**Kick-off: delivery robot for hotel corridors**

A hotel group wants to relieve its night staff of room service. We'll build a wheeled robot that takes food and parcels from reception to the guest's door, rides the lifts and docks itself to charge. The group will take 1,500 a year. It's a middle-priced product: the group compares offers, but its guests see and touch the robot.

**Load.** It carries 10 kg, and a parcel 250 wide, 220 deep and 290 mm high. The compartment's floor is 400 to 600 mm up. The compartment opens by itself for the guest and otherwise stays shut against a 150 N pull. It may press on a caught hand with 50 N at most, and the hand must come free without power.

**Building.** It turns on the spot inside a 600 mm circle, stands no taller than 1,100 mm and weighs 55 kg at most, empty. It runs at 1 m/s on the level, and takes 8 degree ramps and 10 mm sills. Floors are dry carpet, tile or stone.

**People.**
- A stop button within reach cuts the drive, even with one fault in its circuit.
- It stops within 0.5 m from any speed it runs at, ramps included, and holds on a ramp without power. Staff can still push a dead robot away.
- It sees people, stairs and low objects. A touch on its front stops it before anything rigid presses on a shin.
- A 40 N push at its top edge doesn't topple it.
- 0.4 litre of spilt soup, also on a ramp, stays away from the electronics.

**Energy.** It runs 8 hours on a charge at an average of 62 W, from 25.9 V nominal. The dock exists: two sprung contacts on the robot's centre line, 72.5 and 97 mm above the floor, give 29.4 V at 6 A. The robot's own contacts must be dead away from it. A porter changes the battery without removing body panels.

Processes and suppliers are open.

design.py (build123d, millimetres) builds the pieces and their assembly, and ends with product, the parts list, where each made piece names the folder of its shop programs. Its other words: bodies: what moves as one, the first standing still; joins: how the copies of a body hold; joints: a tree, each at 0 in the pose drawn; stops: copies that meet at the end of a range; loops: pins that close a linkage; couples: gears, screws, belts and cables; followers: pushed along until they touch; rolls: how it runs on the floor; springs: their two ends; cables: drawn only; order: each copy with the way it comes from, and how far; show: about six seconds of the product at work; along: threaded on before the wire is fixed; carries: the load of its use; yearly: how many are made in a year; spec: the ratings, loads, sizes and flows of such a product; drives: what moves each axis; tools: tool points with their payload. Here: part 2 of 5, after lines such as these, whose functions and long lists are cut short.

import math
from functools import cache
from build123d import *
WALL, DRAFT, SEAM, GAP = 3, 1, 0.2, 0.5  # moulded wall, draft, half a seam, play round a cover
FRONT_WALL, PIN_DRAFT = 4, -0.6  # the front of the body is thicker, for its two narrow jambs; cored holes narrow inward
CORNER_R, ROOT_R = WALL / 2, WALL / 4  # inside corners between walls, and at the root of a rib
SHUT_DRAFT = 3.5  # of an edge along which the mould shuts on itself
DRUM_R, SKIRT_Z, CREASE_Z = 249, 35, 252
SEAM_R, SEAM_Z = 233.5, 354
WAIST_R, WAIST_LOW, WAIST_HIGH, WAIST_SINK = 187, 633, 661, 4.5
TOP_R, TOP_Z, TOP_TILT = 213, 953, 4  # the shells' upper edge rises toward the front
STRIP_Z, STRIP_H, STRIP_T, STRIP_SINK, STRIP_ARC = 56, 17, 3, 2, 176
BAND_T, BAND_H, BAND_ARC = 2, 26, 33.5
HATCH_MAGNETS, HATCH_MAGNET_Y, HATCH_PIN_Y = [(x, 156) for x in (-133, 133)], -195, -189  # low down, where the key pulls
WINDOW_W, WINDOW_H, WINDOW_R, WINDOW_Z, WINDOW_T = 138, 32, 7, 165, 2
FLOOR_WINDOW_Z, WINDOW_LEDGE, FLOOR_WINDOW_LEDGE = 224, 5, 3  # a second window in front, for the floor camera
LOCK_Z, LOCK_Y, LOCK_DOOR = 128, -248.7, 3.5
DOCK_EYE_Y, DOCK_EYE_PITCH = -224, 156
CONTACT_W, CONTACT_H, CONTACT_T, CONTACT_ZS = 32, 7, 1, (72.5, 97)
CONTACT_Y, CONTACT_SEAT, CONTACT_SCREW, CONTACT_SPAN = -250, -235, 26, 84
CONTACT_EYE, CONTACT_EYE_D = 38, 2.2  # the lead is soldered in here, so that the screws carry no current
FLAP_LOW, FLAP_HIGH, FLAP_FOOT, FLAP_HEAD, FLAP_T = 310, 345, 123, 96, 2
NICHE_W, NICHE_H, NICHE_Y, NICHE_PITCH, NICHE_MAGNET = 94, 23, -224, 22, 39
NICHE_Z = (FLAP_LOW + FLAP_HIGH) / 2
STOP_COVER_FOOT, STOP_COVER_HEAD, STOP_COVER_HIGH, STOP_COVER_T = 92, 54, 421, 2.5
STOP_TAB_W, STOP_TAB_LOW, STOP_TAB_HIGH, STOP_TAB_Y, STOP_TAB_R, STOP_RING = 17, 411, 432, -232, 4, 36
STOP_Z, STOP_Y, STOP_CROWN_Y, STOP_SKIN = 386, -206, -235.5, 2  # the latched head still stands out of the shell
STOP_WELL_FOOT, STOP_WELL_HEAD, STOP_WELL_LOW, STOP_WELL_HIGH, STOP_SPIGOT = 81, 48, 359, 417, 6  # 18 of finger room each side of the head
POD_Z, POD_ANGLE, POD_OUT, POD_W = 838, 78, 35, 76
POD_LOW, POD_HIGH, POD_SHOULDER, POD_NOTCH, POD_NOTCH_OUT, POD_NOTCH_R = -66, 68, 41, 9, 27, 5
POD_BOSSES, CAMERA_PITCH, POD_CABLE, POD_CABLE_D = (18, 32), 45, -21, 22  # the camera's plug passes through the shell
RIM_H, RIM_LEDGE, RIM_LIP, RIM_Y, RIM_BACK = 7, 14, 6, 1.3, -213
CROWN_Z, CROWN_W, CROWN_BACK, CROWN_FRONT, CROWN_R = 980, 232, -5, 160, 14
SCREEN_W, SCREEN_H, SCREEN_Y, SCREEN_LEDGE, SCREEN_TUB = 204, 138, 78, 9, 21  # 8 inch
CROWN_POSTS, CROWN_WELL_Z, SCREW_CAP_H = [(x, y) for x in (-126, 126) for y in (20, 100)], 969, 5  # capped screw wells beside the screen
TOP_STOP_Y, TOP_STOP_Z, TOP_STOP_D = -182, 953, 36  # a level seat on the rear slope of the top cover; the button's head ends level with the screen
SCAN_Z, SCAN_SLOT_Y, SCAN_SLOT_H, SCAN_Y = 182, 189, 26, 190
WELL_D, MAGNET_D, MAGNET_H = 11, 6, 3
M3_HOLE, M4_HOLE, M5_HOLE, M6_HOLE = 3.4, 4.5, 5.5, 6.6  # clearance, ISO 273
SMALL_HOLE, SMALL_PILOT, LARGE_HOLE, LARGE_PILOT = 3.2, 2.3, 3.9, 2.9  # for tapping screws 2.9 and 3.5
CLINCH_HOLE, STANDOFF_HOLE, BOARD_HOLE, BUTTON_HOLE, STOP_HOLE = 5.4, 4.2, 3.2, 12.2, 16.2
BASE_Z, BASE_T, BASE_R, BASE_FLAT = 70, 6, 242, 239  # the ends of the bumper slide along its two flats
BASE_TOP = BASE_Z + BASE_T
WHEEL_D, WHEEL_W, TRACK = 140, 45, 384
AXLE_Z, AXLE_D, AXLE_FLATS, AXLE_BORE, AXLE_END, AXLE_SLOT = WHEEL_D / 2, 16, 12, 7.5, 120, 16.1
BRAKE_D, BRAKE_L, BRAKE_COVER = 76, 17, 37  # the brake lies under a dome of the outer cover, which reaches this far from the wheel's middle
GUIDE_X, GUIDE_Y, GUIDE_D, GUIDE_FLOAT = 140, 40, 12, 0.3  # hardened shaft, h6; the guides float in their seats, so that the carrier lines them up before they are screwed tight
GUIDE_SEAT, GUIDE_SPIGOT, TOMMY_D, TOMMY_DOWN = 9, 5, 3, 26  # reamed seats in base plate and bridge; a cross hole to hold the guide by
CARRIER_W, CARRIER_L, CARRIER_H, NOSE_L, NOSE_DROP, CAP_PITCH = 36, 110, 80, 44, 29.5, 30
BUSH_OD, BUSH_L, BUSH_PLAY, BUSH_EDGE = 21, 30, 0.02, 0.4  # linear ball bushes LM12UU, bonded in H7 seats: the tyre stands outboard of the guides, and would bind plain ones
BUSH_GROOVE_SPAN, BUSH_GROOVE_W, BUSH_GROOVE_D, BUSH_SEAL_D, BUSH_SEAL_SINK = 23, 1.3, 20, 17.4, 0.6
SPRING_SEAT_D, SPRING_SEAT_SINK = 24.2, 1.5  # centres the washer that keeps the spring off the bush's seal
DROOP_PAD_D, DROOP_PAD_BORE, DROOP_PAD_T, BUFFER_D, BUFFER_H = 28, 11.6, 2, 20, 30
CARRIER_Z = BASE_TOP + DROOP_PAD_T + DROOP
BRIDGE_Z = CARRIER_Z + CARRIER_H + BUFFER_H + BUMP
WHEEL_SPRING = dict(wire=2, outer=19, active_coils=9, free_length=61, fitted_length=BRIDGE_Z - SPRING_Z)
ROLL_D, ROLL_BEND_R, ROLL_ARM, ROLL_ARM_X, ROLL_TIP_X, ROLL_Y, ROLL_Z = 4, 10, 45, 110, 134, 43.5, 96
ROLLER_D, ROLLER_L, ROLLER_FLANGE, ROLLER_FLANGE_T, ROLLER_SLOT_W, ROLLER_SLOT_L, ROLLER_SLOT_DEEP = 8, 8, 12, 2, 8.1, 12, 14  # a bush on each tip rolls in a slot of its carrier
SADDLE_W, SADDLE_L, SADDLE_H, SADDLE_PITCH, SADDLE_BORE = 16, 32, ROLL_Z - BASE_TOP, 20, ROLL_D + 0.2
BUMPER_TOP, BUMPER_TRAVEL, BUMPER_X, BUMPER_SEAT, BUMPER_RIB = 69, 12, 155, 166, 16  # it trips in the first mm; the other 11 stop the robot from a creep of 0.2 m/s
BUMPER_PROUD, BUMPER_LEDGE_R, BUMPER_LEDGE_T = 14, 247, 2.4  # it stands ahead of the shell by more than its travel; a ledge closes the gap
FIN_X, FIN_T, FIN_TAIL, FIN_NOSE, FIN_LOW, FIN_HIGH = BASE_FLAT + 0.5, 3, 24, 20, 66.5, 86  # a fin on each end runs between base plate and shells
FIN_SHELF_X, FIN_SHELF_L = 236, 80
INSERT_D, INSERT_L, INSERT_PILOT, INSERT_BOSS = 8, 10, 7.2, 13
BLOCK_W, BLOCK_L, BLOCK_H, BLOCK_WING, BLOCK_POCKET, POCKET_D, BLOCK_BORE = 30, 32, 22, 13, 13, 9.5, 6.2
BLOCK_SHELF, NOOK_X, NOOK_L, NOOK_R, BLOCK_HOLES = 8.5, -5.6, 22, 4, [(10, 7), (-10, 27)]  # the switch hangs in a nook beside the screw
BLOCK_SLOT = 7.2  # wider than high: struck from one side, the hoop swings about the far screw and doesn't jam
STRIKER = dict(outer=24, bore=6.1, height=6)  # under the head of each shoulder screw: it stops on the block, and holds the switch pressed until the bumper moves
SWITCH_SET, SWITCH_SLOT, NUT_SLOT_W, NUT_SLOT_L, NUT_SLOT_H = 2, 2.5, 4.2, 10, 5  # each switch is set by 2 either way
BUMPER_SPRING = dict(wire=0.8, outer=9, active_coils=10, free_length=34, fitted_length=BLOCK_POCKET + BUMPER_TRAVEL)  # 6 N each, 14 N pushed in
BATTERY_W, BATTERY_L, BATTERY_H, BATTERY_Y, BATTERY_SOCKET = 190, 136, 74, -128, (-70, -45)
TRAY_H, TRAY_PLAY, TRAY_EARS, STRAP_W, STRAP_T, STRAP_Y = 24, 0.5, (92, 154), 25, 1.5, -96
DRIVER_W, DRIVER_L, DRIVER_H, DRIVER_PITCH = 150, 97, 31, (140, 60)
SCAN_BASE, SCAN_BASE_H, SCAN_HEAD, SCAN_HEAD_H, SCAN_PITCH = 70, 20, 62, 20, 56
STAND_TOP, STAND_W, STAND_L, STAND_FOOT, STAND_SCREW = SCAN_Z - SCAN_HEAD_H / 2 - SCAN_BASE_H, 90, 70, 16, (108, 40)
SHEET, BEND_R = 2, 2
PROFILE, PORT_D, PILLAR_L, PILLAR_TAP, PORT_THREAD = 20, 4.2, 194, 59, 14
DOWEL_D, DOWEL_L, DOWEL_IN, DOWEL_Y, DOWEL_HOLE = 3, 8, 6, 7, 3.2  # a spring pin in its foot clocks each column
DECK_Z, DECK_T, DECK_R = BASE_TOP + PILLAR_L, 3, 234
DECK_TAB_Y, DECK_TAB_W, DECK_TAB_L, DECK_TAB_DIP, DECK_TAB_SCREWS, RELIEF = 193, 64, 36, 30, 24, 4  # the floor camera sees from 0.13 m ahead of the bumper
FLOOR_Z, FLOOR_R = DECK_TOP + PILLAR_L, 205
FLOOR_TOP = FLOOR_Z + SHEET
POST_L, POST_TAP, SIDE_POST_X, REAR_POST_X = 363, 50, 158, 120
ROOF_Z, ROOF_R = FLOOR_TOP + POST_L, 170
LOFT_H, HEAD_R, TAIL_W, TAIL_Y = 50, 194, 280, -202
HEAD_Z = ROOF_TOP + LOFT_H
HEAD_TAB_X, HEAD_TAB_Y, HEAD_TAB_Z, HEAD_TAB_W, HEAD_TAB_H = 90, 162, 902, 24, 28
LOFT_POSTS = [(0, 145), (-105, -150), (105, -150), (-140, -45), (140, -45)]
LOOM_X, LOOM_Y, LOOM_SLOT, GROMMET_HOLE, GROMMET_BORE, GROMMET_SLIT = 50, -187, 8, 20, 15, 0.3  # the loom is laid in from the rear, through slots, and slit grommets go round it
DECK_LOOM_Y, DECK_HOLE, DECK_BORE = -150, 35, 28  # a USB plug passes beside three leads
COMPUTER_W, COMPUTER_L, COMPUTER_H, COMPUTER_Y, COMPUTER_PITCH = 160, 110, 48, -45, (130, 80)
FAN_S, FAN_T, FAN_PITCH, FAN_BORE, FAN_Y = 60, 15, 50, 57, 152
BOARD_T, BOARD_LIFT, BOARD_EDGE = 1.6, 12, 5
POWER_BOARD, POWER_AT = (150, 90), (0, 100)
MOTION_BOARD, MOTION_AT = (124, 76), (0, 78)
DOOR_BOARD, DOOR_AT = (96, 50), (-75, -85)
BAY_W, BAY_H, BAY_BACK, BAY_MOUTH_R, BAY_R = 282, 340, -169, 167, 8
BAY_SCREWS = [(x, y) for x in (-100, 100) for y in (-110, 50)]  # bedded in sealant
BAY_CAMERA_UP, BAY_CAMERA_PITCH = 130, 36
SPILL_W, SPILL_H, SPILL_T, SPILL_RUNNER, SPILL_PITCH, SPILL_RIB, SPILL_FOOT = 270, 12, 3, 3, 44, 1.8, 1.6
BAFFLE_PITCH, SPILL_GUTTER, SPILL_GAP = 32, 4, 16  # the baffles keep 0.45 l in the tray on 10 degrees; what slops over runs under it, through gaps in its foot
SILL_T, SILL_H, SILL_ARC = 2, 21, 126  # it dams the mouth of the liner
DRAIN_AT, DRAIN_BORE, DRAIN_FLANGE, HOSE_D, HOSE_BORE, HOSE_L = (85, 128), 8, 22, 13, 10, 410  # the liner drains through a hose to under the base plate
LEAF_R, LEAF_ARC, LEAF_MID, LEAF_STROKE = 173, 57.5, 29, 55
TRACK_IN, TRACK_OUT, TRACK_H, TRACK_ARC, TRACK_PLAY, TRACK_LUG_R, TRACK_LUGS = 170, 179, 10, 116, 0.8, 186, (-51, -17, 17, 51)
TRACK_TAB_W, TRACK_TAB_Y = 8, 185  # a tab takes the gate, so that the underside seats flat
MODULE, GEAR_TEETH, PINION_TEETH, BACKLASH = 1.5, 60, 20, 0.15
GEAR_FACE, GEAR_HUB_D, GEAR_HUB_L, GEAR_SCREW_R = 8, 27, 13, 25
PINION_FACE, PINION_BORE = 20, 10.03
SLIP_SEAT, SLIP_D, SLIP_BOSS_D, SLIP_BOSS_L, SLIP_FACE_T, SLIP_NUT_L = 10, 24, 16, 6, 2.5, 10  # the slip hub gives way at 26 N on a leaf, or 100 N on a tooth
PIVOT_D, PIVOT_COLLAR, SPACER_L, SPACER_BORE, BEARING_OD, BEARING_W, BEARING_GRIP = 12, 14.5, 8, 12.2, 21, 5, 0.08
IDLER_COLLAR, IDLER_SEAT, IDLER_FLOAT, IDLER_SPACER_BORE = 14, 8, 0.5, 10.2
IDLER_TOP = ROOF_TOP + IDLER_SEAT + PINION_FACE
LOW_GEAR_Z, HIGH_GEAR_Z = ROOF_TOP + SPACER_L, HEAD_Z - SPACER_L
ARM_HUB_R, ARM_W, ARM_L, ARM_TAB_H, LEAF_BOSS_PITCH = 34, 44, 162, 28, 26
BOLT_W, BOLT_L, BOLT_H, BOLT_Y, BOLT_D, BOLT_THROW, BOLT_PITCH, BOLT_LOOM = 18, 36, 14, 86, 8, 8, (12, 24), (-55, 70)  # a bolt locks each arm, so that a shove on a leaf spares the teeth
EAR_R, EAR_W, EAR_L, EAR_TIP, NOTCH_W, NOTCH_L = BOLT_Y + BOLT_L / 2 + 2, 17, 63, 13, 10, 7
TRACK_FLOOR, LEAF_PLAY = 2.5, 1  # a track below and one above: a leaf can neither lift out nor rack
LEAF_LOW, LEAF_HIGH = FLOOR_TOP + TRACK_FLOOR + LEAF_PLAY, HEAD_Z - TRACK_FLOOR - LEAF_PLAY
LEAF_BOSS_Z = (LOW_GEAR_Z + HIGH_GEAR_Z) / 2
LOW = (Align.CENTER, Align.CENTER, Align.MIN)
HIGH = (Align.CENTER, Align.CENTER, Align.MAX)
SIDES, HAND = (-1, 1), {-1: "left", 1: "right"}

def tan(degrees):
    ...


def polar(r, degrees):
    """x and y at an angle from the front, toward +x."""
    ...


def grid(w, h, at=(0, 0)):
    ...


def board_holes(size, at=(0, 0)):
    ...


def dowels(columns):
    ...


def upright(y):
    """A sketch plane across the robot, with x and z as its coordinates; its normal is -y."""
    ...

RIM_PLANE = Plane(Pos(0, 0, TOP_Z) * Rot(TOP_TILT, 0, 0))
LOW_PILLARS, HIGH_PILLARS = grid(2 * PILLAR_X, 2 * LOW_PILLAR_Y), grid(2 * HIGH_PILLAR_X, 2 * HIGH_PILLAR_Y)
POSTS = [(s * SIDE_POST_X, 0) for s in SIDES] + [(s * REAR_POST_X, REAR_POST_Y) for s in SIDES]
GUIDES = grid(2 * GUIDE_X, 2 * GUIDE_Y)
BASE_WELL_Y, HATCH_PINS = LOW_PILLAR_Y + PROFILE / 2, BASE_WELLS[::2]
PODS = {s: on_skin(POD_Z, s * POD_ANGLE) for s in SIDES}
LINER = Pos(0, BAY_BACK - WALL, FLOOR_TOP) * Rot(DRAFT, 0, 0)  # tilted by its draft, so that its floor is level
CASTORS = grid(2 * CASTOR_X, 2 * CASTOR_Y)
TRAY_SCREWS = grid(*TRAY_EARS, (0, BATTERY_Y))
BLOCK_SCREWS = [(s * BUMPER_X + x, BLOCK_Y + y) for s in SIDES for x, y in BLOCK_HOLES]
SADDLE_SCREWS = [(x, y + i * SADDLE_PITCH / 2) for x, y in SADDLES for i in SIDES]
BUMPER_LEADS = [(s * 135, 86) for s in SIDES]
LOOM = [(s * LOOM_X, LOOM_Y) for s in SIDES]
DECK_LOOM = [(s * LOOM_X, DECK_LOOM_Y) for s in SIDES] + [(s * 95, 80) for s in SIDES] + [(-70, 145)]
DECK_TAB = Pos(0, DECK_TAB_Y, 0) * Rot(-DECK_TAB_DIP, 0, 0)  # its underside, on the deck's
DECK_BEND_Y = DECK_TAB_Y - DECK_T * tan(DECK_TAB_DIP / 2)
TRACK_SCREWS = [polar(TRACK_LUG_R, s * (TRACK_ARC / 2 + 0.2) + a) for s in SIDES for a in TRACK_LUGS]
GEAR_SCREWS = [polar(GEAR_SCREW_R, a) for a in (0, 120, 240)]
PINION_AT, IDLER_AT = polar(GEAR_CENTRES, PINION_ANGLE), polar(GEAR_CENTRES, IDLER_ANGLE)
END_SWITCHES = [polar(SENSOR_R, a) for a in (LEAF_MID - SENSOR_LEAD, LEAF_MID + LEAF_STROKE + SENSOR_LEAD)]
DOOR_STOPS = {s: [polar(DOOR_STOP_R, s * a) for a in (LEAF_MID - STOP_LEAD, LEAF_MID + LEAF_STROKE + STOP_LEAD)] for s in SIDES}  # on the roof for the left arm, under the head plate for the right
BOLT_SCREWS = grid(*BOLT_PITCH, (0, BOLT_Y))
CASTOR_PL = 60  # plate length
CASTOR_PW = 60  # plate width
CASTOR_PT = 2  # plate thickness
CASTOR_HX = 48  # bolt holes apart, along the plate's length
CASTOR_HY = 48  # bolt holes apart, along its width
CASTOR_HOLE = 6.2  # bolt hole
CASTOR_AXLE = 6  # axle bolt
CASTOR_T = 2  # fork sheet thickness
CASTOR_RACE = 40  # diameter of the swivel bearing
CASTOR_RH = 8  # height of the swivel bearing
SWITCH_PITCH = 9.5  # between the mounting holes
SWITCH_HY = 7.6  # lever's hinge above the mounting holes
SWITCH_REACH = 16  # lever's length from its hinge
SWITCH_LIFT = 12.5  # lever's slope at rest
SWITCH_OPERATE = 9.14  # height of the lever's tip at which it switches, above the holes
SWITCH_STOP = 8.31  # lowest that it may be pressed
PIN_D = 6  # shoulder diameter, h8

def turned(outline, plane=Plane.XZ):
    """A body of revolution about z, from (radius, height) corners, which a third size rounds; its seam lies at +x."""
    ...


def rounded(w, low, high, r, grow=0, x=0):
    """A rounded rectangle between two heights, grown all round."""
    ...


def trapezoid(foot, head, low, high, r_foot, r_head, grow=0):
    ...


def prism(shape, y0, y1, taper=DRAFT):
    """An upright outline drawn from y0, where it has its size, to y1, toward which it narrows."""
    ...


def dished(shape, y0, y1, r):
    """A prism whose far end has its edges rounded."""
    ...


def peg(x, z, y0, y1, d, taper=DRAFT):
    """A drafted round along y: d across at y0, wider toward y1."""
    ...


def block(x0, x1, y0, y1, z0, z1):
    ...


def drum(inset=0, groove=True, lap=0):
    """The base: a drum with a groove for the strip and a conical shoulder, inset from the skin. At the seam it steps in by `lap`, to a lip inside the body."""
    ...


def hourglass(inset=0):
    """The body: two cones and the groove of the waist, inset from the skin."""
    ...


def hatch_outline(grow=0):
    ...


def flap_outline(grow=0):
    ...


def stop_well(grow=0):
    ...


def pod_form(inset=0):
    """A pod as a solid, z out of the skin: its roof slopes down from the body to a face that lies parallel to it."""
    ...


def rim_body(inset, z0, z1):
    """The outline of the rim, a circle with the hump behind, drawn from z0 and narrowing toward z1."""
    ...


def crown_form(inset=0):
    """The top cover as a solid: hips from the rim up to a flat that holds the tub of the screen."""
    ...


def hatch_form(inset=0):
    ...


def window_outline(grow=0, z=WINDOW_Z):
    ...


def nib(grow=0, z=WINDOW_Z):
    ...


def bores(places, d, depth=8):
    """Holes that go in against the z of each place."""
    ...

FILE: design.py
def make_top_cover():
    with BuildPart() as cover:
        add(crown_form())
        add(crown_form(WALL), mode=Mode.SUBTRACT)
        add((RIM_PLANE * block(-260, 260, -260, 260, -20, WALL)).cut(block(-110, 110, -10, 165, 900, CROWN_Z)), mode=Mode.SUBTRACT)  # the land that lies on the rim
        with BuildSketch(Plane.XY.offset(CROWN_Z - SCREEN_TUB)):
            with Locations((0, SCREEN_Y)):
                RectangleRounded(60, 40, 6)
        extrude(amount=-WALL, mode=Mode.SUBTRACT)
        add(bores([Pos(x, y, CROWN_WELL_Z) for x, y in CROWN_POSTS], M4_HOLE), mode=Mode.SUBTRACT)
        add(bores([Pos(0, TOP_STOP_Y, TOP_STOP_Z)], STOP_HOLE), mode=Mode.SUBTRACT)
    return cover.part


def make_rim():
    with BuildPart() as rim:
        add(rim_body(0, 0, RIM_H))
        add(rim_body(WALL - 0.1, RIM_H + 1, WALL), mode=Mode.SUBTRACT)
        add(rim_body(RIM_LEDGE, WALL + 1, -1), mode=Mode.SUBTRACT)
        r = TOP_R - FRONT_WALL - 1  # the lip that centres it in the shells
        with BuildSketch(Plane((0, RIM_Y, 0), x_dir=polar(1, 130) + (0,), z_dir=polar(1, 220) + (0,))):
            Polygon((r, 0), (r - 0.5, -RIM_LIP), (r - 2, -RIM_LIP), (r - 2.2, 0), align=None)
        revolve(axis=Axis((0, RIM_Y, 0), (0, 0, 1)), revolution_arc=260)
    return rim.part


def pod_channel(reach=POD_W):
    """The camera looks out of this channel."""
    with BuildPart() as channel:
        with BuildSketch(Plane.YZ) as outline:
            root = POD_NOTCH + (POD_NOTCH_OUT + 20) * tan(SHUT_DRAFT)  # its upper edge leans for the mould
            Polygon((root, -20), (POD_NOTCH, POD_NOTCH_OUT), (POD_LOW - reach, POD_NOTCH_OUT), (POD_LOW - reach, -20), align=None)
            fillet(outline.vertices().group_by(Axis.Y)[-1].sort_by(Axis.X)[-1], POD_NOTCH_R)
        extrude(amount=reach, both=True)
    return channel.part


def make_pod():
    skin, channel = PODS[1].inverse() * hourglass(), pod_channel()
    with BuildPart() as pod:
        add(pod_form())
        add(pod_form(WALL), mode=Mode.SUBTRACT)
        with Locations(*[(0, u, -1) for u in POD_BOSSES]):
            Cone(3, 3.35, POD_OUT - 1, align=LOW)
            Cone(1.5, 1.15, POD_OUT - 1.5, align=LOW, mode=Mode.SUBTRACT)
        add(channel, mode=Mode.SUBTRACT)
        add(skin, mode=Mode.SUBTRACT)
    return pod.part


def make_hatch():
    with BuildPart() as hatch:
        add(hatch_form())
        add(hatch_form(WALL), mode=Mode.SUBTRACT)
        add(prism(hatch_outline(1), -255, -170), mode=Mode.INTERSECT)
        add(prism(window_outline(-WINDOW_LEDGE), -252, -225), mode=Mode.SUBTRACT)
        add(peg(0, LOCK_Z, LOCK_Y + LOCK_DOOR, LOCK_Y + 1.5, 22))
        add(peg(0, LOCK_Z, LOCK_Y, -252, 20), mode=Mode.SUBTRACT)
        with BuildSketch(upright(LOCK_Y - 1)):  # cam lock cut-out 16.2 with flats 13.7
            with Locations((0, LOCK_Z)):
                Circle(8.1)
                Rectangle(13.7, 17, mode=Mode.INTERSECT)
        extrude(amount=-8, mode=Mode.SUBTRACT)
        pins = [peg(x, z, HATCH_MAGNET_Y, -245, WELL_D - 0.6) for x, z in HATCH_MAGNETS]
        pins += [peg(x, z, HATCH_PIN_Y, -215, WELL_D - 0.6) for x, z in HATCH_PINS]  # in the lower screw wells, so that the locked hatch can't be tilted out
        bosses = [peg(s * DOCK_EYE_PITCH / 2, WINDOW_Z, DOCK_EYE_Y, -245, 6.2) for s in SIDES]
        add([b & drum(1.5, False) for b in pins + bosses])
        add([peg(x, z, HATCH_MAGNET_Y + 1, HATCH_MAGNET_Y - MAGNET_H, MAGNET_D + 0.1, 0) for x, z in HATCH_MAGNETS], mode=Mode.SUBTRACT)
        add([peg(x, z, HATCH_MAGNET_Y, -215, MAGNET_D - 1, PIN_DRAFT) & drum(WALL, False) for x, z in HATCH_MAGNETS], mode=Mode.SUBTRACT)
        add([peg(x, z, HATCH_PIN_Y + 1, -215, WELL_D - 3.6, PIN_DRAFT) & drum(WALL, False) for x, z in HATCH_PINS], mode=Mode.SUBTRACT)
        add([peg(s * DOCK_EYE_PITCH / 2, WINDOW_Z, DOCK_EYE_Y + 1, DOCK_EYE_Y - 8.5, SMALL_PILOT, 0) for s in SIDES], mode=Mode.SUBTRACT)
    return hatch.part


def make_window():
    with BuildPart() as window:
        add(drum(0, False))
        add(drum(WINDOW_T, False), mode=Mode.SUBTRACT)
        add(prism(window_outline(), -252, -225), mode=Mode.INTERSECT)
        add(nib(GAP), mode=Mode.SUBTRACT)
    return window.part


def make_switch_cover():
    with BuildPart() as cover:
        add(drum(0, False))
        add(drum(FLAP_T, False), mode=Mode.SUBTRACT)
        add(prism(flap_outline(0.3), -255, -215), mode=Mode.INTERSECT)
        add([peg(s * NICHE_MAGNET, NICHE_Z, NICHE_Y, -245, MAGNET_D + 3) & drum(1, False) for s in SIDES])
        add([peg(s * NICHE_MAGNET, NICHE_Z, NICHE_Y + 1, NICHE_Y - depth, d, taper) for s in SIDES for d, depth, taper in ((MAGNET_D + 0.1, MAGNET_H, 0), (5, 7.4, -DRAFT))], mode=Mode.SUBTRACT)
    return cover.part


def stop_tab(inset=0):
    with BuildPart() as tab:
        add(prism(rounded(STOP_TAB_W, STOP_TAB_LOW, STOP_TAB_HIGH, 5, -inset), -215, STOP_TAB_Y + inset))
        fillet(tab.faces().sort_by(Axis.Y)[0].edges(), STOP_TAB_R - inset)
    return tab.part


def stop_crown(inset=0):
    """The ring of the stop cover: a flat over the button's head, on a flank of 45 degrees."""
    return peg(0, STOP_Z, STOP_CROWN_Y + inset, -220 + inset, STOP_RING - 0.8 * inset, 45)


def make_stop_cover():
    """Soft: a palm on its ring folds the flank and latches the button. It is peeled off by its tab to twist the button free."""
    with BuildPart() as cover:
        add(hourglass(-STOP_COVER_T))
        add(prism(trapezoid(STOP_COVER_FOOT, STOP_COVER_HEAD, SEAM_Z + 1, STOP_COVER_HIGH, 1.5, 14), -205, -245), mode=Mode.INTERSECT)
        add([stop_tab(), stop_crown()])
        add([hourglass(), stop_crown(STOP_SKIN)], mode=Mode.SUBTRACT)
        spigot = prism(stop_well(0.25), -240, -208).cut(prism(stop_well(-STOP_SKIN), -207, -241))  # a press fit in the well
        add(spigot.cut(hourglass(STOP_SPIGOT)) & hourglass(-1))
        add(stop_tab(STOP_COVER_T), mode=Mode.SUBTRACT)
    return cover.part


def arc_strip(r, thickness, height, arc):
    """A strip bent round z, its middle at +y."""
    with BuildPart() as strip:
        with BuildSketch(Plane.YZ.rotated((0, 0, -arc / 2))):
            with Locations((r + thickness / 2, 0)):
                Rectangle(thickness, height)
        revolve(axis=Axis.Z, revolution_arc=arc)
    return strip.part


def make_rub_strip():
    return arc_strip(DRUM_R - STRIP_SINK, STRIP_T, STRIP_H, STRIP_ARC)


def make_waist_band():
    return arc_strip(WAIST_R - WAIST_SINK, BAND_T, BAND_H, BAND_ARC)


def bumper_ledge(rise=0):
    """A crescent that slides under the edge of the shell, and falls outward."""
    inner, outer, low = BUMPER_LEDGE_R - BUMPER_PROUD - 1, DRUM_R + 1, BUMPER_TOP - 1.4
    wall, root = DRUM_R - STRIP_SINK - WALL, low - BUMPER_LEDGE_T + 0.2
    ledge = turned([(inner, BUMPER_TOP - BUMPER_LEDGE_T), (wall, root, CORNER_R), (wall, root - 2), (outer - WALL - 1, root - 2), (outer - WALL - 1, low + rise + 0.3), (inner, BUMPER_TOP + rise)])
    return ledge.cut(Solid.make_cylinder(BUMPER_LEDGE_R, CROWN_Z, Plane((0, -BUMPER_PROUD, 0))))


def fin_shelves(rise=0):
    """The shelf inside each end of the hoop, on which its fin stands; both fall toward the front, for draft."""
    with BuildPart() as shelves:
        with BuildSketch(Plane.XY.offset(-WALL)):
            Circle(DRUM_R - WALL / 2)
            Rectangle(2 * DRUM_R, FIN_SHELF_L, align=(Align.CENTER, Align.MIN), mode=Mode.INTERSECT)
            Trapezoid(2 * FIN_SHELF_X, FIN_SHELF_L, 90 - SHUT_DRAFT, align=(Align.CENTER, Align.MIN), mode=Mode.SUBTRACT)
        extrude(amount=WALL + rise)
    return Pos(0, -2, BUMPER_TOP) * Rot(PIN_DRAFT, 0, 0) * shelves.part


def make_bumper():
    seat, inside = BUMPER_SEAT - BUMPER_PROUD, DRUM_R - STRIP_SINK - WALL
    flank = lambda s: [(inside + 1, STRIP_Z + s * 3), (inside, STRIP_Z + s * 3), (inside, STRIP_Z + s * 1.15, ROOT_R), (inside - BUMPER_RIB, STRIP_Z + s * 0.6)]
    rib = turned(flank(1) + flank(-1)[::-1])
    with BuildPart() as bumper:
        add(drum())
        add(drum(WALL), mode=Mode.SUBTRACT)
        add(bumper_ledge(1))
        add(rib.cut(Solid.make_cylinder(inside, CROWN_Z, Plane((0, -BUMPER_RIB, 0)))))  # a crescent from end to end, which leaves room for the wheels
        add(turned([(0, SKIRT_Z), (DRUM_R - 6, SKIRT_Z), (DRUM_R + 1, SKIRT_Z + 0.7), (DRUM_R + 1, BUMPER_TOP - 1.4), (BUMPER_LEDGE_R - BUMPER_PROUD - 1, BUMPER_TOP), (0, BUMPER_TOP)]), mode=Mode.INTERSECT)
        add(fin_shelves())
        split(bisect_by=upright(SEAM), keep=Keep.BOTTOM)
        add([prism(rounded(FIN_T, FIN_LOW, FIN_HIGH, 0.5, x=s * (FIN_X + FIN_T / 2)), SEAM, y, -PIN_DRAFT) for s in SIDES for y in (-FIN_TAIL, FIN_NOSE)])
        add([peg(s * BUMPER_X, STRIP_Z, seat, 200, INSERT_BOSS) & drum(1.5) for s in SIDES])
        add([peg(s * BUMPER_X, STRIP_Z, seat - 1, 200, INSERT_PILOT, PIN_DRAFT) & drum(WALL) for s in SIDES], mode=Mode.SUBTRACT)  # the inserts cut their thread here
    return bumper.part


def upstand(width, height, t=SHEET, r=BEND_R):
    """A flange that leaves a sheet at y = 0 and is bent up to a height over its underside."""
    with BuildPart() as flange:
        with BuildSketch(Plane.YZ):
            with Locations((0, r + t)):
                Circle(r + t)
                Circle(r, mode=Mode.SUBTRACT)
            Rectangle(r + t, r + t, align=(Align.MIN, Align.MIN), mode=Mode.INTERSECT)
            with Locations((r, r + t)):
                Rectangle(t, height - r - t, align=(Align.MIN, Align.MIN))
        extrude(amount=width / 2, both=True)
    return flange.part


def hat(width, height, span, depth, t, r):
    """A hat section along y, with its feet on z = 0."""
    with BuildPart() as section:
        with BuildSketch(Plane.XZ) as outline:
            x, i = width / 2, width / 2 - t
            half = [(span / 2, 0), (span / 2, t), (x, t), (x, height)], [(i, height - t), (i, 0)]
            mirrored = lambda corners: [(-u, v) for u, v in corners[::-1]]
            Polygon(*half[0], *mirrored(half[0]), *mirrored(half[1]), *half[1], align=None)
            for radius, corners in ((r + t, [(x, height), (i, 0)]), (r, [(x, t), (i, height - t)])):
                fillet([v for v in outline.vertices() if any(math.dist((abs(v.X), v.Y), c) < 1e-6 for c in corners)], radius)
        extrude(amount=depth / 2, both=True)
    return section.part

def holes(*groups):
    """A sketch of round holes, from (diameter, places)."""
    with BuildSketch() as sketch:
        for d, places in groups:
            with Locations(*places):
                Circle(d / 2)
    return sketch.sketch


def make_contact():
    with BuildPart() as contact:
        add(hat(CONTACT_W, CONTACT_SEAT + CONTACT_T - CONTACT_Y, CONTACT_SPAN, CONTACT_H, CONTACT_T, CONTACT_T))
        extrude(holes((SMALL_HOLE, [(s * CONTACT_SCREW, 0) for s in SIDES]), (CONTACT_EYE_D, [(s * CONTACT_EYE, 0) for s in SIDES])), amount=CONTACT_T, mode=Mode.SUBTRACT)
    return contact.part


# ---------------------------------------------------------------- chassis
BASE_TAPPED = {6: [p for c in CASTORS for p in grid(CASTOR_HX, CASTOR_HY, c)], 4: TRAY_SCREWS + BLOCK_SCREWS + SADDLE_SCREWS + grid(*STAND_SCREW, (0, SCAN_Y))}
BRIDGE_TAPPED = {4: grid(*DRIVER_PITCH)}
TRAY_RELIEFS = [(x, y - BATTERY_Y) for x, y in BASE_TAPPED[6] if abs(x) < BATTERY_W / 2 and abs(y - BATTERY_Y) < BATTERY_L / 2]  # over the tips of the castor screws


def make_base_plate():
    with BuildPart() as plate:
        with BuildSketch() as outline:
            Circle(BASE_R)
            Rectangle(2 * BASE_FLAT, 2 * BASE_R + 2, mode=Mode.INTERSECT)
            for s in SIDES:  # room for wheel, brake, carrier and lead
                with Locations((s * TRACK / 2, 0)):
                    RectangleRounded(WHEEL_W + 12, WHEEL_D + 12, 8, mode=Mode.SUBTRACT)
                    for reach, width in ((BRAKE_COVER + 3, BRAKE_D + 16), (AXLE_END - TRACK / 2 - 6, NOSE_L + 8), (AXLE_END - TRACK / 2 - 40, 22)):
                        with Locations((s * reach / 2, 0)):
                            RectangleRounded(abs(reach), width, 8, mode=Mode.SUBTRACT)
            with Locations((0, -BASE_R)):  # room for the contacts
                RectangleRounded(90, 44, 6, mode=Mode.SUBTRACT)
            with Locations(*[(s * (BATTERY_W / 2 + 3), STRAP_Y) for s in SIDES]):
                SlotOverall(STRAP_W + 10, 6, rotation=90, mode=Mode.SUBTRACT)
            add(holes((M5_HOLE, LOW_PILLARS), (DOWEL_HOLE, dowels(LOW_PILLARS)), (GUIDE_SEAT, GUIDES), (STANDOFF_HOLE, board_holes(POWER_BOARD, POWER_AT)),
                      (GROMMET_HOLE, BUMPER_LEADS), (HOSE_D + 1, [DRAIN_AT]), *BASE_TAPPED.items()), mode=Mode.SUBTRACT)
        extrude(amount=BASE_T)
    return plate.part


def make_carrier():
    """Runs on two guides; its nose takes the axle of the hub motor by its flats, and its inner flank a tip of the anti-roll bar."""
    slot = AXLE_Z + AXLE_FLATS / 2 - CARRIER_Z
    with BuildPart() as carrier:
        Box(CARRIER_W, CARRIER_L, CARRIER_H, align=LOW)
        Box(CARRIER_W, NOSE_L, NOSE_DROP, align=HIGH)
        with Locations((0, 0, slot)):
            Box(CARRIER_W, AXLE_SLOT, NOSE_DROP, align=HIGH, mode=Mode.SUBTRACT)
        with Locations(*[(0, s * GUIDE_Y, 0) for s in SIDES]):
            Cylinder(BUSH_OD / 2, CARRIER_H, align=LOW, mode=Mode.SUBTRACT)
            with Locations((0, 0, CARRIER_H)):
                Cylinder(SPRING_SEAT_D / 2, SPRING_SEAT_SINK, align=HIGH, mode=Mode.SUBTRACT)
        chamfer([e for e in carrier.edges().filter_by(GeomType.CIRCLE) if abs(e.radius - BUSH_OD / 2) < 0.01], 0.5)
        with Locations(*[(0, s * CAP_PITCH / 2, -NOSE_DROP) for s in SIDES]):
            Cylinder(3, CARRIER_THREAD, align=LOW, mode=Mode.SUBTRACT)
            Cylinder(2.5, CARRIER_THREAD + 4, align=LOW, mode=Mode.SUBTRACT)
        with Locations((0, 0, CARRIER_H)):
            Cylinder(3, CARRIER_THREAD, align=HIGH, mode=Mode.SUBTRACT)
            Cylinder(2.5, CARRIER_THREAD + 4, align=HIGH, mode=Mode.SUBTRACT)
        with BuildSketch(Plane.YZ.offset(-CARRIER_W / 2)):
            with Locations((0, ROLL_Z - CARRIER_Z)):
                RectangleRounded(ROLLER_SLOT_L, ROLLER_SLOT_W, 3)
        extrude(amount=ROLLER_SLOT_DEEP, mode=Mode.SUBTRACT)
    return carrier.part


def make_guide_bush():
    with BuildPart() as bush:
        Cylinder((BUSH_OD - BUSH_PLAY) / 2, BUSH_L, align=LOW)
        chamfer(bush.edges().filter_by(GeomType.CIRCLE), BUSH_EDGE)
        with Locations(*[(0, 0, (BUSH_L + s * (BUSH_GROOVE_SPAN - BUSH_GROOVE_W)) / 2) for s in SIDES]):
            Cylinder(BUSH_OD / 2, BUSH_GROOVE_W, mode=Mode.SUBTRACT)
            Cylinder(BUSH_GROOVE_D / 2, BUSH_GROOVE_W)
        with Locations((0, 0, 0), (0, 0, BUSH_L - BUSH_SEAL_SINK)):
            Cylinder(BUSH_SEAL_D / 2, BUSH_SEAL_SINK, align=LOW, mode=Mode.SUBTRACT)
        Hole(GUIDE_D / 2 + BUSH_PLAY)
    return bush.part


def make_roll_bar():
    """A span along x with an arm at each end, whose tips point outward."""
    half = [(ROLL_ARM_X, 0), (ROLL_ARM_X, -ROLL_ARM), (ROLL_TIP_X, -ROLL_ARM)]
    with BuildPart() as bar:
        with BuildLine() as path:
            FilletPolyline(*[(-x, y) for x, y in half[::-1]], *half, radius=ROLL_BEND_R)
        with BuildSketch(Plane((-ROLL_TIP_X, -ROLL_ARM, 0), z_dir=(1, 0, 0))):
            Circle(ROLL_D / 2)
        sweep(path=path.wire())
        chamfer(bar.edges().group_by(Axis.X)[0] + bar.edges().group_by(Axis.X)[-1], 0.5)
    return bar.part


def make_saddle():
    """Half a bearing of the anti-roll bar, whose axis is x; the upper half is the lower one turned over."""
    with BuildPart() as saddle:
        Box(SADDLE_W, SADDLE_L, SADDLE_H, align=HIGH)
        Cylinder(SADDLE_BORE / 2, SADDLE_W, rotation=(0, 90, 0), mode=Mode.SUBTRACT)
        extrude(holes((M4_HOLE, [(0, s * SADDLE_PITCH / 2) for s in SIDES])), amount=-SADDLE_H, mode=Mode.SUBTRACT)
    return saddle.part


def make_axle_cap():
    with BuildPart() as cap:
        with BuildSketch():
            RectangleRounded(CARRIER_W, NOSE_L + 4, 3)
            add(holes((M6_HOLE, [(0, s * CAP_PITCH / 2) for s in SIDES])), mode=Mode.SUBTRACT)
        extrude(amount=BASE_T)
    return cap.part


def tapped_pin(d, length, thread, depth, collar=None, spigot=None):
    """A turned pin with a thread in each end, and perhaps a collar at its foot or a spigot at each end (diameter, length)."""
    core = {3: 2.5, 5: 4.2, 6: 5}[thread]
    with BuildPart() as pin:
        with Locations((0, 0, length / 2)):
            Cylinder(d / 2, length - 2 * (spigot[1] if spigot else 0))
            if spigot:
                chamfer(pin.edges().filter_by(GeomType.CIRCLE), 0.3)
                Cylinder(spigot[0] / 2, length)
        if collar:
            Cylinder(collar[0] / 2, collar[1], align=LOW)
        chamfer(pin.edges().group_by(Axis.Z)[-1] + pin.edges().group_by(Axis.Z)[0], 0.3)
        for z, align in ((0, LOW), (length, HIGH)):
            with Locations((0, 0, z)):
                Cylinder(thread / 2, depth, align=align, mode=Mode.SUBTRACT)
                Cylinder(core / 2, depth + DRILL_PAST, align=align, mode=Mode.SUBTRACT)
    return pin.part


DRILL_PAST, CARRIER_THREAD = 3, 14
GUIDE = dict(d=GUIDE_D, length=BRIDGE_Z - BASE_TOP + 2 * GUIDE_SPIGOT, thread=6, depth=16, spigot=(GUIDE_SEAT - GUIDE_FLOAT, GUIDE_SPIGOT))
PIVOT = dict(d=PIVOT_D, length=LOFT_H, thread=5, depth=13, collar=(PIVOT_COLLAR, SPACER_L))
IDLER_PIN = dict(d=SLIP_SEAT - 0.03, length=LOFT_H, thread=3, depth=8, collar=(IDLER_COLLAR, IDLER_SEAT))  # screwed to the plates at both ends
IDLER_SPACER = dict(outer=IDLER_COLLAR, bore=IDLER_SPACER_BORE, height=HEAD_Z - IDLER_TOP - IDLER_FLOAT)


def make_guide():
    with BuildPart() as guide:
        add(tapped_pin(**GUIDE))
        add(peg(0, GUIDE["length"] - TOMMY_DOWN, -GUIDE_D, GUIDE_D, TOMMY_D, 0), mode=Mode.SUBTRACT)
    return guide.part


def ring(outer, bore, height):
    with BuildPart() as part:
        Cylinder(outer / 2, height, align=LOW)
        Hole(bore / 2)
    return part.part


def coil(spring):
    return ring(spring["outer"], spring["outer"] - 2 * spring["wire"], spring["fitted_length"])


def make_wheel_spring():
    return coil(WHEEL_SPRING)


def make_bumper_spring():
    return coil(BUMPER_SPRING)


def make_droop_pad():
    return ring(DROOP_PAD_D, DROOP_PAD_BORE, DROOP_PAD_T)


def make_bridge():
    """Ties the four guides together, seats the springs and carries the wheel driver."""
    with BuildPart() as bridge:
        with BuildSketch():
            RectangleRounded(2 * GUIDE_X + 28, 2 * GUIDE_Y + 26, 10)
            with Locations(*[(s * 103, 0) for s in SIDES]):  # the wheel leads come up here
                RectangleRounded(36, 60, 10, mode=Mode.SUBTRACT)
            add(holes((GUIDE_SEAT, GUIDES), *BRIDGE_TAPPED.items()), mode=Mode.SUBTRACT)
        extrude(amount=BASE_T)
    return bridge.part


BLOCK_OUTLINE = [(-BLOCK_W / 2 - BLOCK_WING, 0), (-BLOCK_W / 2 - BLOCK_WING, BLOCK_L - BLOCK_WING), (-BLOCK_W / 2, BLOCK_L), (BLOCK_W / 2, BLOCK_L), (BLOCK_W / 2, 0)]


def make_bumper_block():
    """Hangs under the base plate, z = 0 on it: guides a screw of the bumper and carries its switch beside it, with the lever to the rear."""
    with BuildPart() as guide:
        with BuildSketch():
            Polygon(*BLOCK_OUTLINE[::-1], align=None)
        extrude(amount=-BLOCK_H)
        with BuildSketch(Plane.XY.offset(-BLOCK_SHELF)):
            with Locations((NOOK_X, NOOK_L)):
                RectangleRounded(BLOCK_W, BLOCK_L, NOOK_R, align=(Align.MAX, Align.MAX))
        extrude(amount=-BLOCK_H, mode=Mode.SUBTRACT)
        with BuildSketch(upright(BLOCK_L)):
            with Locations((0, STRIP_Z - BASE_Z)):
                RectangleRounded(BLOCK_SLOT, BLOCK_BORE, PIN_D / 2)
        extrude(amount=BLOCK_L, mode=Mode.SUBTRACT)
        add(peg(0, STRIP_Z - BASE_Z, BLOCK_L - BLOCK_POCKET, BLOCK_L, POCKET_D, 0), mode=Mode.SUBTRACT)
        extrude(holes((M4_HOLE, BLOCK_HOLES)), amount=-BLOCK_H, mode=Mode.SUBTRACT)
        with BuildSketch():  # slots for the screws of the switch
            with Locations(*SWITCH_SCREWS):
                SlotCenterToCenter(2 * SWITCH_SET, SWITCH_SLOT, rotation=90)
        extrude(amount=-BLOCK_SHELF, mode=Mode.SUBTRACT)
        with BuildSketch():  # and for their nuts, which can't turn in them
            with Locations(*SWITCH_SCREWS):
                RectangleRounded(NUT_SLOT_W, NUT_SLOT_L, 1.5)
        extrude(amount=-NUT_SLOT_H, mode=Mode.SUBTRACT)
    return guide.part


def make_striker():
    return ring(**STRIKER)


SWITCH_X = -16  # brings the lever's tip on to the striker
SWITCH_AT = (SWITCH_OPERATE + SWITCH_STOP) / 2  # set with the bumper at rest: slid back until it clicks, then 0.4 further
SWITCH_PRESSED = SWITCH_LIFT - math.degrees(math.asin((SWITCH_AT - SWITCH_HY - 0.15) / SWITCH_REACH))
SWITCH_SCREWS = [(SWITCH_X + s * SWITCH_PITCH / 2, SWITCH_AT) for s in SIDES]


TRAY_X, TRAY_Y = (size / 2 + TRAY_PLAY - BEND_R for size in (BATTERY_W, BATTERY_L))
TRAY_LIPS = [(Location((s * TRAY_X, -22, 0), -90 * s), 70) for s in SIDES] + [(Location((0, s * TRAY_Y, 0), 90 - 90 * s), 60) for s in SIDES]  # place, width


def make_battery_tray():
    with BuildPart() as tray:
        with BuildSketch():
            RectangleRounded(2 * TRAY_X, 2 * TRAY_Y, 4)
            with Locations(*[(s * TRAY_EARS[0] / 2, 0) for s in SIDES]):
                RectangleRounded(24, TRAY_EARS[1] + 16, 4)
            add(holes((M4_HOLE, grid(*TRAY_EARS)), (8, TRAY_RELIEFS)), mode=Mode.SUBTRACT)
        extrude(amount=SHEET)
        add([place * upstand(width, TRAY_H) for place, width in TRAY_LIPS])
    return tray.part


def make_scanner_stand():
    with BuildPart() as stand:
        add(hat(STAND_W, STAND_TOP - BASE_TOP, STAND_W + 2 * STAND_FOOT, STAND_L, SHEET, BEND_R))
        extrude(holes((M4_HOLE, grid(*STAND_SCREW))), amount=SHEET, mode=Mode.SUBTRACT)
        extrude(holes((M3_HOLE, grid(SCAN_PITCH, SCAN_PITCH))), amount=STAND_TOP, mode=Mode.SUBTRACT)
    return stand.part


# ---------------------------------------------------------------- frame
PROFILE_OUTLINE = [(sx * x, sy * y) for sx, sy, way in ((1, 1, 1), (-1, 1, -1), (-1, -1, 1), (1, -1, -1))
                   for x, y in [(5, 4.5), (6, 5.5), (10, 5.5), (10, 9.2), (9.2, 10)][::way]]  # 20 x 20 with two cable channels and a screw port


def column(length, tap):
    """A length of the frame's profile: M5 in both ends, M4 across it at `tap` from each, and a hole for a spring pin in its foot."""
    with BuildPart() as part:
        with BuildSketch():
            Polygon(*PROFILE_OUTLINE, align=None)
            Circle(PORT_D / 2, mode=Mode.SUBTRACT)
        extrude(amount=length)
        for z, align in ((0, LOW), (length, HIGH)):
            with Locations((0, 0, z)):
                Cylinder(2.5, PORT_THREAD, align=align, mode=Mode.SUBTRACT)
        add([peg(0, z, -PROFILE, PROFILE, 4, 0) for z in (tap, length - tap)], mode=Mode.SUBTRACT)
        extrude(holes((DOWEL_D, [(0, DOWEL_Y)])), amount=DOWEL_IN, mode=Mode.SUBTRACT)
    return part.part


def make_pillar():
    return column(PILLAR_L, PILLAR_TAP)


def make_post():
    return column(POST_L, POST_TAP)


def make_deck():
    """Carries the electronics; the floor camera hangs under a tab that is bent down in front."""
    with BuildPart() as deck:
        with BuildSketch():
            Circle(DECK_R)
            with Locations((0, DECK_BEND_Y)):
                Rectangle(DECK_TAB_W + 2 * RELIEF, DECK_R, align=(Align.CENTER, Align.MIN), mode=Mode.SUBTRACT)
            add(holes((M5_HOLE, LOW_PILLARS + HIGH_PILLARS), (DOWEL_HOLE, dowels(HIGH_PILLARS)), (M4_HOLE, grid(*COMPUTER_PITCH, (0, COMPUTER_Y))),
                      (STANDOFF_HOLE, board_holes(MOTION_BOARD, MOTION_AT)), (CLINCH_HOLE, grid(FAN_PITCH, FAN_PITCH, (0, FAN_Y))), (FAN_BORE, [(0, FAN_Y)]),
                      (DECK_HOLE, DECK_LOOM), (HOSE_D + 1, [DRAIN_AT])), mode=Mode.SUBTRACT)
        extrude(amount=DECK_T)
        with BuildSketch(upright(DECK_BEND_Y)):
            Rectangle(DECK_TAB_W, DECK_T, align=(Align.CENTER, Align.MIN))
        revolve(axis=Axis((0, DECK_BEND_Y, -DECK_T), (-1, 0, 0)), revolution_arc=DECK_TAB_DIP)
        with BuildSketch(Plane(DECK_TAB)):
            with Locations((0, DECK_TAB_L)):
                Rectangle(DECK_TAB_W, DECK_TAB_L - DECK_TAB_Y + DECK_BEND_Y, align=(Align.CENTER, Align.MAX))
            add(holes((M3_HOLE, [(s * CAMERA_PITCH / 2, DECK_TAB_SCREWS) for s in SIDES])), mode=Mode.SUBTRACT)
        extrude(amount=DECK_T)
    return deck.part


def tailed(r):
    """The outline of the upper plates: a disc with a tail that reaches into the hump."""
    with BuildSketch() as outline:
        Circle(r)
        with Locations((0, TAIL_Y / 2)):
            RectangleRounded(TAIL_W, -TAIL_Y, 6)
        with Locations((0, TAIL_Y)):
            Rectangle(2 * r + 2, r + 1 - TAIL_Y, align=(Align.CENTER, Align.MIN), mode=Mode.INTERSECT)
        with Locations(*LOOM):
            Circle(GROMMET_HOLE / 2, mode=Mode.SUBTRACT)
            Rectangle(LOOM_SLOT, GROMMET_HOLE, align=(Align.CENTER, Align.MAX), mode=Mode.SUBTRACT)
    return outline.sketch


def make_floor_plate():
    with BuildPart() as plate:
        with BuildSketch():
            add(tailed(FLOOR_R))
            add(holes((M5_HOLE, HIGH_PILLARS + POSTS), (DOWEL_HOLE, dowels(POSTS)), (CLINCH_HOLE, BAY_SCREWS + TRACK_SCREWS), (DRAIN_FLANGE + 2, [DRAIN_AT])), mode=Mode.SUBTRACT)
        extrude(amount=SHEET)
    return plate.part


def make_roof_plate():
    with BuildPart() as plate:
        with BuildSketch():
            add(tailed(ROOF_R))
            add(holes((M5_HOLE, POSTS + LOFT_POSTS + [(0, 0)]), (M3_HOLE, BOLT_SCREWS + [IDLER_AT]), (CLINCH_HOLE, DOOR_STOPS[-1])), mode=Mode.SUBTRACT)
        extrude(amount=SHEET)
    return plate.part


MOTOR_SCREWS = [(PINION_AT[0] + x, PINION_AT[1] + y) for x in (-8, 25) for y in (-9, 9)]


def make_head_plate():
    """Carries the door drive, the upper tracks and the top cover; the front shell is screwed to its two tabs."""
    edge = HEAD_TAB_Y - BEND_R - SHEET
    with BuildPart() as plate:
        with BuildSketch():
            add(tailed(HEAD_R))
            with Locations(*[(s * HEAD_TAB_X, edge) for s in SIDES]):
                Rectangle(HEAD_TAB_W + 2 * RELIEF, HEAD_R, align=(Align.CENTER, Align.MIN), mode=Mode.SUBTRACT)
            add(holes((M5_HOLE, LOFT_POSTS + [(0, 0)]), (M4_HOLE, CROWN_POSTS), (11, [PINION_AT]), (M3_HOLE, MOTOR_SCREWS + BOLT_SCREWS + [IDLER_AT]), (8.3, END_SWITCHES),
                      (STANDOFF_HOLE, board_holes(DOOR_BOARD, DOOR_AT)), (CLINCH_HOLE, TRACK_SCREWS + DOOR_STOPS[1]), (GROMMET_HOLE, [BOLT_LOOM])), mode=Mode.SUBTRACT)
        extrude(amount=SHEET)
        with Locations(*[(s * HEAD_TAB_X, edge, 0) for s in SIDES]):
            add(upstand(HEAD_TAB_W, HEAD_TAB_H))
        add([peg(s * HEAD_TAB_X, HEAD_TAB_Z - HEAD_Z, edge, HEAD_TAB_Y, CLINCH_HOLE, 0) for s in SIDES], mode=Mode.SUBTRACT)
    return plate.part


# ---------------------------------------------------------------- bay and doors
def liner_form(inset=0):
    """The bay as a solid that widens toward +y, from the outside of its back wall."""
    reach = 2 * BAY_MOUTH_R + 40
    return dished(rounded(BAY_W + 2 * WALL, 0, BAY_H + 2 * WALL, BAY_R + WALL, reach * tan(DRAFT) - inset), reach, inset, CORNER_R + WALL - inset)


def liner_holes():
    """(place, diameter) of the holes that are drilled in the floor of the liner."""
    return [(LINER.inverse() * Pos(*at, FLOOR_TOP + WALL), d) for d, places in ((M4_HOLE, BAY_SCREWS), (DRAIN_BORE, [DRAIN_AT])) for at in places]


BAY_CAMERA_Z = BAY_H / 2 + BAY_CAMERA_UP


def make_liner(drilled=True):
    with BuildPart() as liner:
        add(liner_form())
        add(liner_form(WALL), mode=Mode.SUBTRACT)
        mouth = Solid.make_cylinder(BAY_MOUTH_R, CROWN_Z).fuse(block(-200, 200, -200, 0, 0, CROWN_Z))
        add(LINER.inverse() * mouth, mode=Mode.INTERSECT)
        add([peg(x, BAY_CAMERA_Z, -1, WALL + 1, d, 0) for x, d in ((0, 10), (-BAY_CAMERA_PITCH / 2, M3_HOLE), (BAY_CAMERA_PITCH / 2, M3_HOLE))], mode=Mode.SUBTRACT)
        if drilled:
            add([bores([place], d)[0] for place, d in liner_holes()], mode=Mode.SUBTRACT)
    return liner.part


def make_sill():
    return arc_strip(BAY_MOUTH_R, SILL_T, SILL_H, SILL_ARC)


def spill_outline(inset=0):
    with BuildSketch() as outline:
        Circle(BAY_MOUTH_R - SPILL_GUTTER - inset)
        Rectangle(2 * BAY_MOUTH_R, -BAY_BACK - 2, align=(Align.CENTER, Align.MAX))
        Rectangle(SPILL_W - 2 * inset, 2 * (-BAY_BACK - 2 - inset), mode=Mode.INTERSECT)
        fillet([v for v in outline.vertices() if abs(v.X) > SPILL_W / 2 - inset - 0.1], 12 - inset)
    return outline.sketch


def spill_form(inset=0):
    with BuildPart() as form:
        extrude(-(Pos(0, 0, SPILL_H + inset) * spill_outline(inset).face()), amount=SPILL_H, taper=5)
    return form.part


def spill_cells():
    """The hollow of the tray, parted by baffles on which the goods stand."""
    with BuildPart() as cells:
        add(spill_form(SPILL_T))
        for pitches, counts, size in (((0, BAFFLE_PITCH), (1, 9), (BAY_W, SPILL_RIB)), ((SPILL_PITCH, 0), (6, 1), (SPILL_RIB, 2 * BAY_MOUTH_R))):
            with BuildSketch(Plane.XY.offset(SPILL_T)):
                with GridLocations(*pitches, *counts):
                    Rectangle(*size)
            extrude(amount=SPILL_H - SPILL_T, taper=DRAFT, mode=Mode.SUBTRACT)
    return cells.part


def make_spill_tray():
    with BuildSketch() as bays:
        add(spill_outline(SPILL_FOOT + SPILL_RIB))
        with GridLocations(SPILL_PITCH, 0, 5, 1):
            Rectangle(SPILL_RIB, 2 * BAY_MOUTH_R, mode=Mode.SUBTRACT)
    with BuildPart() as tray:
        add(spill_form())
        add(spill_cells(), mode=Mode.SUBTRACT)
        with BuildSketch():  # a foot ring under its wall and runners lift it over the screw heads
            add(spill_outline(SPILL_FOOT))
            add(bays.sketch, mode=Mode.SUBTRACT)
            with GridLocations(0, 2 * BAFFLE_PITCH, 1, 5):
                Rectangle(BAY_W, SPILL_GAP, mode=Mode.SUBTRACT)
        extrude(amount=-SPILL_RUNNER)
    return tray.part


def make_leaf():
    with BuildPart() as leaf:
        with Locations((0, 0, (LEAF_LOW + LEAF_HIGH) / 2)):
            add(arc_strip(LEAF_R, WALL, LEAF_HIGH - LEAF_LOW, LEAF_ARC))
        add([peg(s * LEAF_BOSS_PITCH / 2, LEAF_BOSS_Z, ARM_L, LEAF_R + 1, 7) for s in SIDES])
        add([peg(s * LEAF_BOSS_PITCH / 2, LEAF_BOSS_Z, ARM_L - 1, ARM_L + 12, LARGE_PILOT, PIN_DRAFT) for s in SIDES], mode=Mode.SUBTRACT)
    return leaf.part

def make_track():
    inner, outer = LEAF_R - TRACK_PLAY, LEAF_R + WALL + TRACK_PLAY
    with BuildPart() as track:
        with BuildSketch(Plane.YZ.rotated((0, 0, -TRACK_ARC / 2))):
            Polygon((TRACK_IN, 0), (TRACK_OUT, 0), (TRACK_OUT - 0.2, TRACK_H), (outer + 0.2, TRACK_H), (outer, TRACK_FLOOR), (inner, TRACK_FLOOR),
                    (inner - 0.2, TRACK_H), (TRACK_IN + 0.2, TRACK_H), align=None)
        revolve(axis=Axis.Z, revolution_arc=TRACK_ARC)
        with BuildSketch():
            with Locations(*[Location(polar(TRACK_LUG_R - 1.5, a), -a) for a in TRACK_LUGS]):
                RectangleRounded(12, 14, 1)
            with Locations((0, TRACK_TAB_Y)):
                RectangleRounded(TRACK_TAB_W, TRACK_TAB_Y - outer, 1, align=(Align.CENTER, Align.MAX))
            add(holes((M4_HOLE, [polar(TRACK_LUG_R, a) for a in TRACK_LUGS])), mode=Mode.SUBTRACT)
        extrude(amount=TRACK_FLOOR)
    return track.part


def make_door_arm():
    """Joins a gear to its leaf, and has a notched ear for its bolt; the upper one is the lower one turned over."""
    edge = ARM_L - BEND_R - SHEET
    with BuildPart() as arm:
        with BuildSketch():
            Circle(ARM_HUB_R)
            Rectangle(ARM_W, edge, align=(Align.CENTER, Align.MIN))
            with Locations(Rot(0, 0, -LEAF_MID) * Pos(0, EAR_R)):
                with Locations((EAR_TIP, 0)):
                    RectangleRounded(EAR_L, EAR_W, 2, align=(Align.MAX, Align.MIN))
                RectangleRounded(NOTCH_W, 2 * NOTCH_L, 1, mode=Mode.SUBTRACT)
            add(holes((BEARING_OD - 2, [(0, 0)]), (LARGE_HOLE, GEAR_SCREWS)), mode=Mode.SUBTRACT)
        extrude(amount=SHEET)
        with Locations((0, edge, 0)):
            add(upstand(ARM_W, ARM_TAB_H))
        add([peg(s * LEAF_BOSS_PITCH / 2, LEAF_BOSS_Z - LOW_GEAR_Z + SHEET, edge, ARM_L, LARGE_HOLE, 0) for s in SIDES], mode=Mode.SUBTRACT)
    return arm.part


def involute(teeth):
    """The outline of a spur gear of 20 degrees, with a tooth on +x."""
    pitch = MODULE * teeth / 2
    base, tip, root = pitch * math.cos(math.radians(20)), pitch + MODULE, pitch - 1.25 * MODULE
    roll = lambda r: math.tan(a := math.acos(min(base / r, 1))) - a
    half = lambda r: (math.pi * MODULE / 2 - BACKLASH) / (2 * pitch) + roll(pitch) - roll(r)
    spot = lambda r, a: Vector(r * math.cos(a), r * math.sin(a))
    radii = [root, *(max(base, root) + (tip - max(base, root)) * k / 4 for k in range(1, 5))]
    edges = []
    for k in range(teeth):
        a, step = 2 * math.pi * k / teeth, 2 * math.pi / teeth
        up, down = [spot(r, a - half(r)) for r in radii], [spot(r, a + half(r)) for r in radii[::-1]]
        edges += [Edge.make_spline(up), Edge.make_line(up[-1], down[0]), Edge.make_spline(down), Edge.make_line(down[-1], spot(root, a + step - half(root)))]
    return Face(Wire(edges))


def make_door_gear(stock=0):
    with BuildPart() as gear:
        extrude(involute(GEAR_TEETH), amount=GEAR_FACE)
        with Locations((0, 0, WALL)):
            Cone(40.2, 40.4, GEAR_FACE, align=LOW, mode=Mode.SUBTRACT)
        Cone(GEAR_HUB_D / 2 + 0.2, GEAR_HUB_D / 2, GEAR_HUB_L, align=LOW)
        with Locations(*GEAR_SCREWS):
            Cone(3.7, 3.5, GEAR_HUB_L, align=LOW)
        fillet(gear.faces().filter_by(Plane.XY).sort_by(Axis.Z)[1].edges(), CORNER_R)
        with Locations(*GEAR_SCREWS):
            Cone(1.45, 1.3, GEAR_HUB_L, align=LOW, mode=Mode.SUBTRACT)
        Hole(BEARING_OD / 2 - 1.5)
        for z, align in ((0, LOW), (GEAR_HUB_L, HIGH)):  # bored seats of two bearings 6801
            with Locations((0, 0, z)):
                Cylinder((BEARING_OD - BEARING_GRIP) / 2 - stock, BEARING_W, align=align, mode=Mode.SUBTRACT)
    return gear.part


def make_door_pinion():
    """One is gripped between the linings of the slip hub; the other runs loose as the idler."""
    with BuildPart() as pinion:
        extrude(involute(PINION_TEETH), amount=PINION_FACE)
        Hole(PINION_BORE / 2)
    return pinion.part


def make_pivot():
    return tapped_pin(**PIVOT)


def make_idler_pin():
    return tapped_pin(**IDLER_PIN)


def make_idler_spacer():
    return ring(**IDLER_SPACER)


def make_bearing_spacer():
    return ring(PIVOT_COLLAR, SPACER_BORE, GEAR_HUB_L - 2 * BEARING_W)


def make_pivot_spacer():
    return ring(PIVOT_COLLAR, SPACER_BORE, SPACER_L)


def board(size):
    with BuildPart() as laminate:
        with BuildSketch():
            RectangleRounded(*size, 2)
            add(holes((BOARD_HOLE, board_holes(size))), mode=Mode.SUBTRACT)
        extrude(amount=BOARD_T)
    return laminate.part


def make_power_board():
    return board(POWER_BOARD)


def make_motion_board():
    return board(MOTION_BOARD)


def make_door_board():
    return board(DOOR_BOARD)


# ---------------------------------------------------------------- bought units
def make_castor_plate():
    with BuildPart() as plate:
        with Locations((0, 0, -CASTOR_PT / 2)):
            Box(CASTOR_PL, CASTOR_PW, CASTOR_PT)
        fillet(plate.edges().filter_by(Axis.Z), 2.5 * CASTOR_PT)
        with GridLocations(CASTOR_HX, CASTOR_HY, 2, 2):
            Hole(CASTOR_HOLE / 2)
        with Locations((0, 0, -CASTOR_PT)):  # upper ball race
            Cone(0.36 * CASTOR_RACE, 0.46 * CASTOR_RACE, 0.45 * CASTOR_RH, rotation=(180, 0, 0), align=(Align.CENTER, Align.CENTER, Align.MIN))
        floor = CASTOR_PT + CASTOR_RH + CASTOR_T
        with Locations((0, 0, -floor / 2 - 0.2)):  # king pin, riveted under the fork
            Cylinder(CASTOR_AXLE / 2 + 1, floor + 0.4 - CASTOR_PT)
        with Locations((0, 0, -floor - 0.2)):
            Cone(0.8 * CASTOR_AXLE + 1, 0.6 * CASTOR_AXLE, 0.3 * CASTOR_AXLE, rotation=(180, 0, 0), align=(Align.CENTER, Align.CENTER, Align.MIN))
        Cylinder(0.8 * CASTOR_AXLE, CASTOR_PT, mode=Mode.SUBTRACT)  # the pin's head lies sunk in the plate
    return plate.part
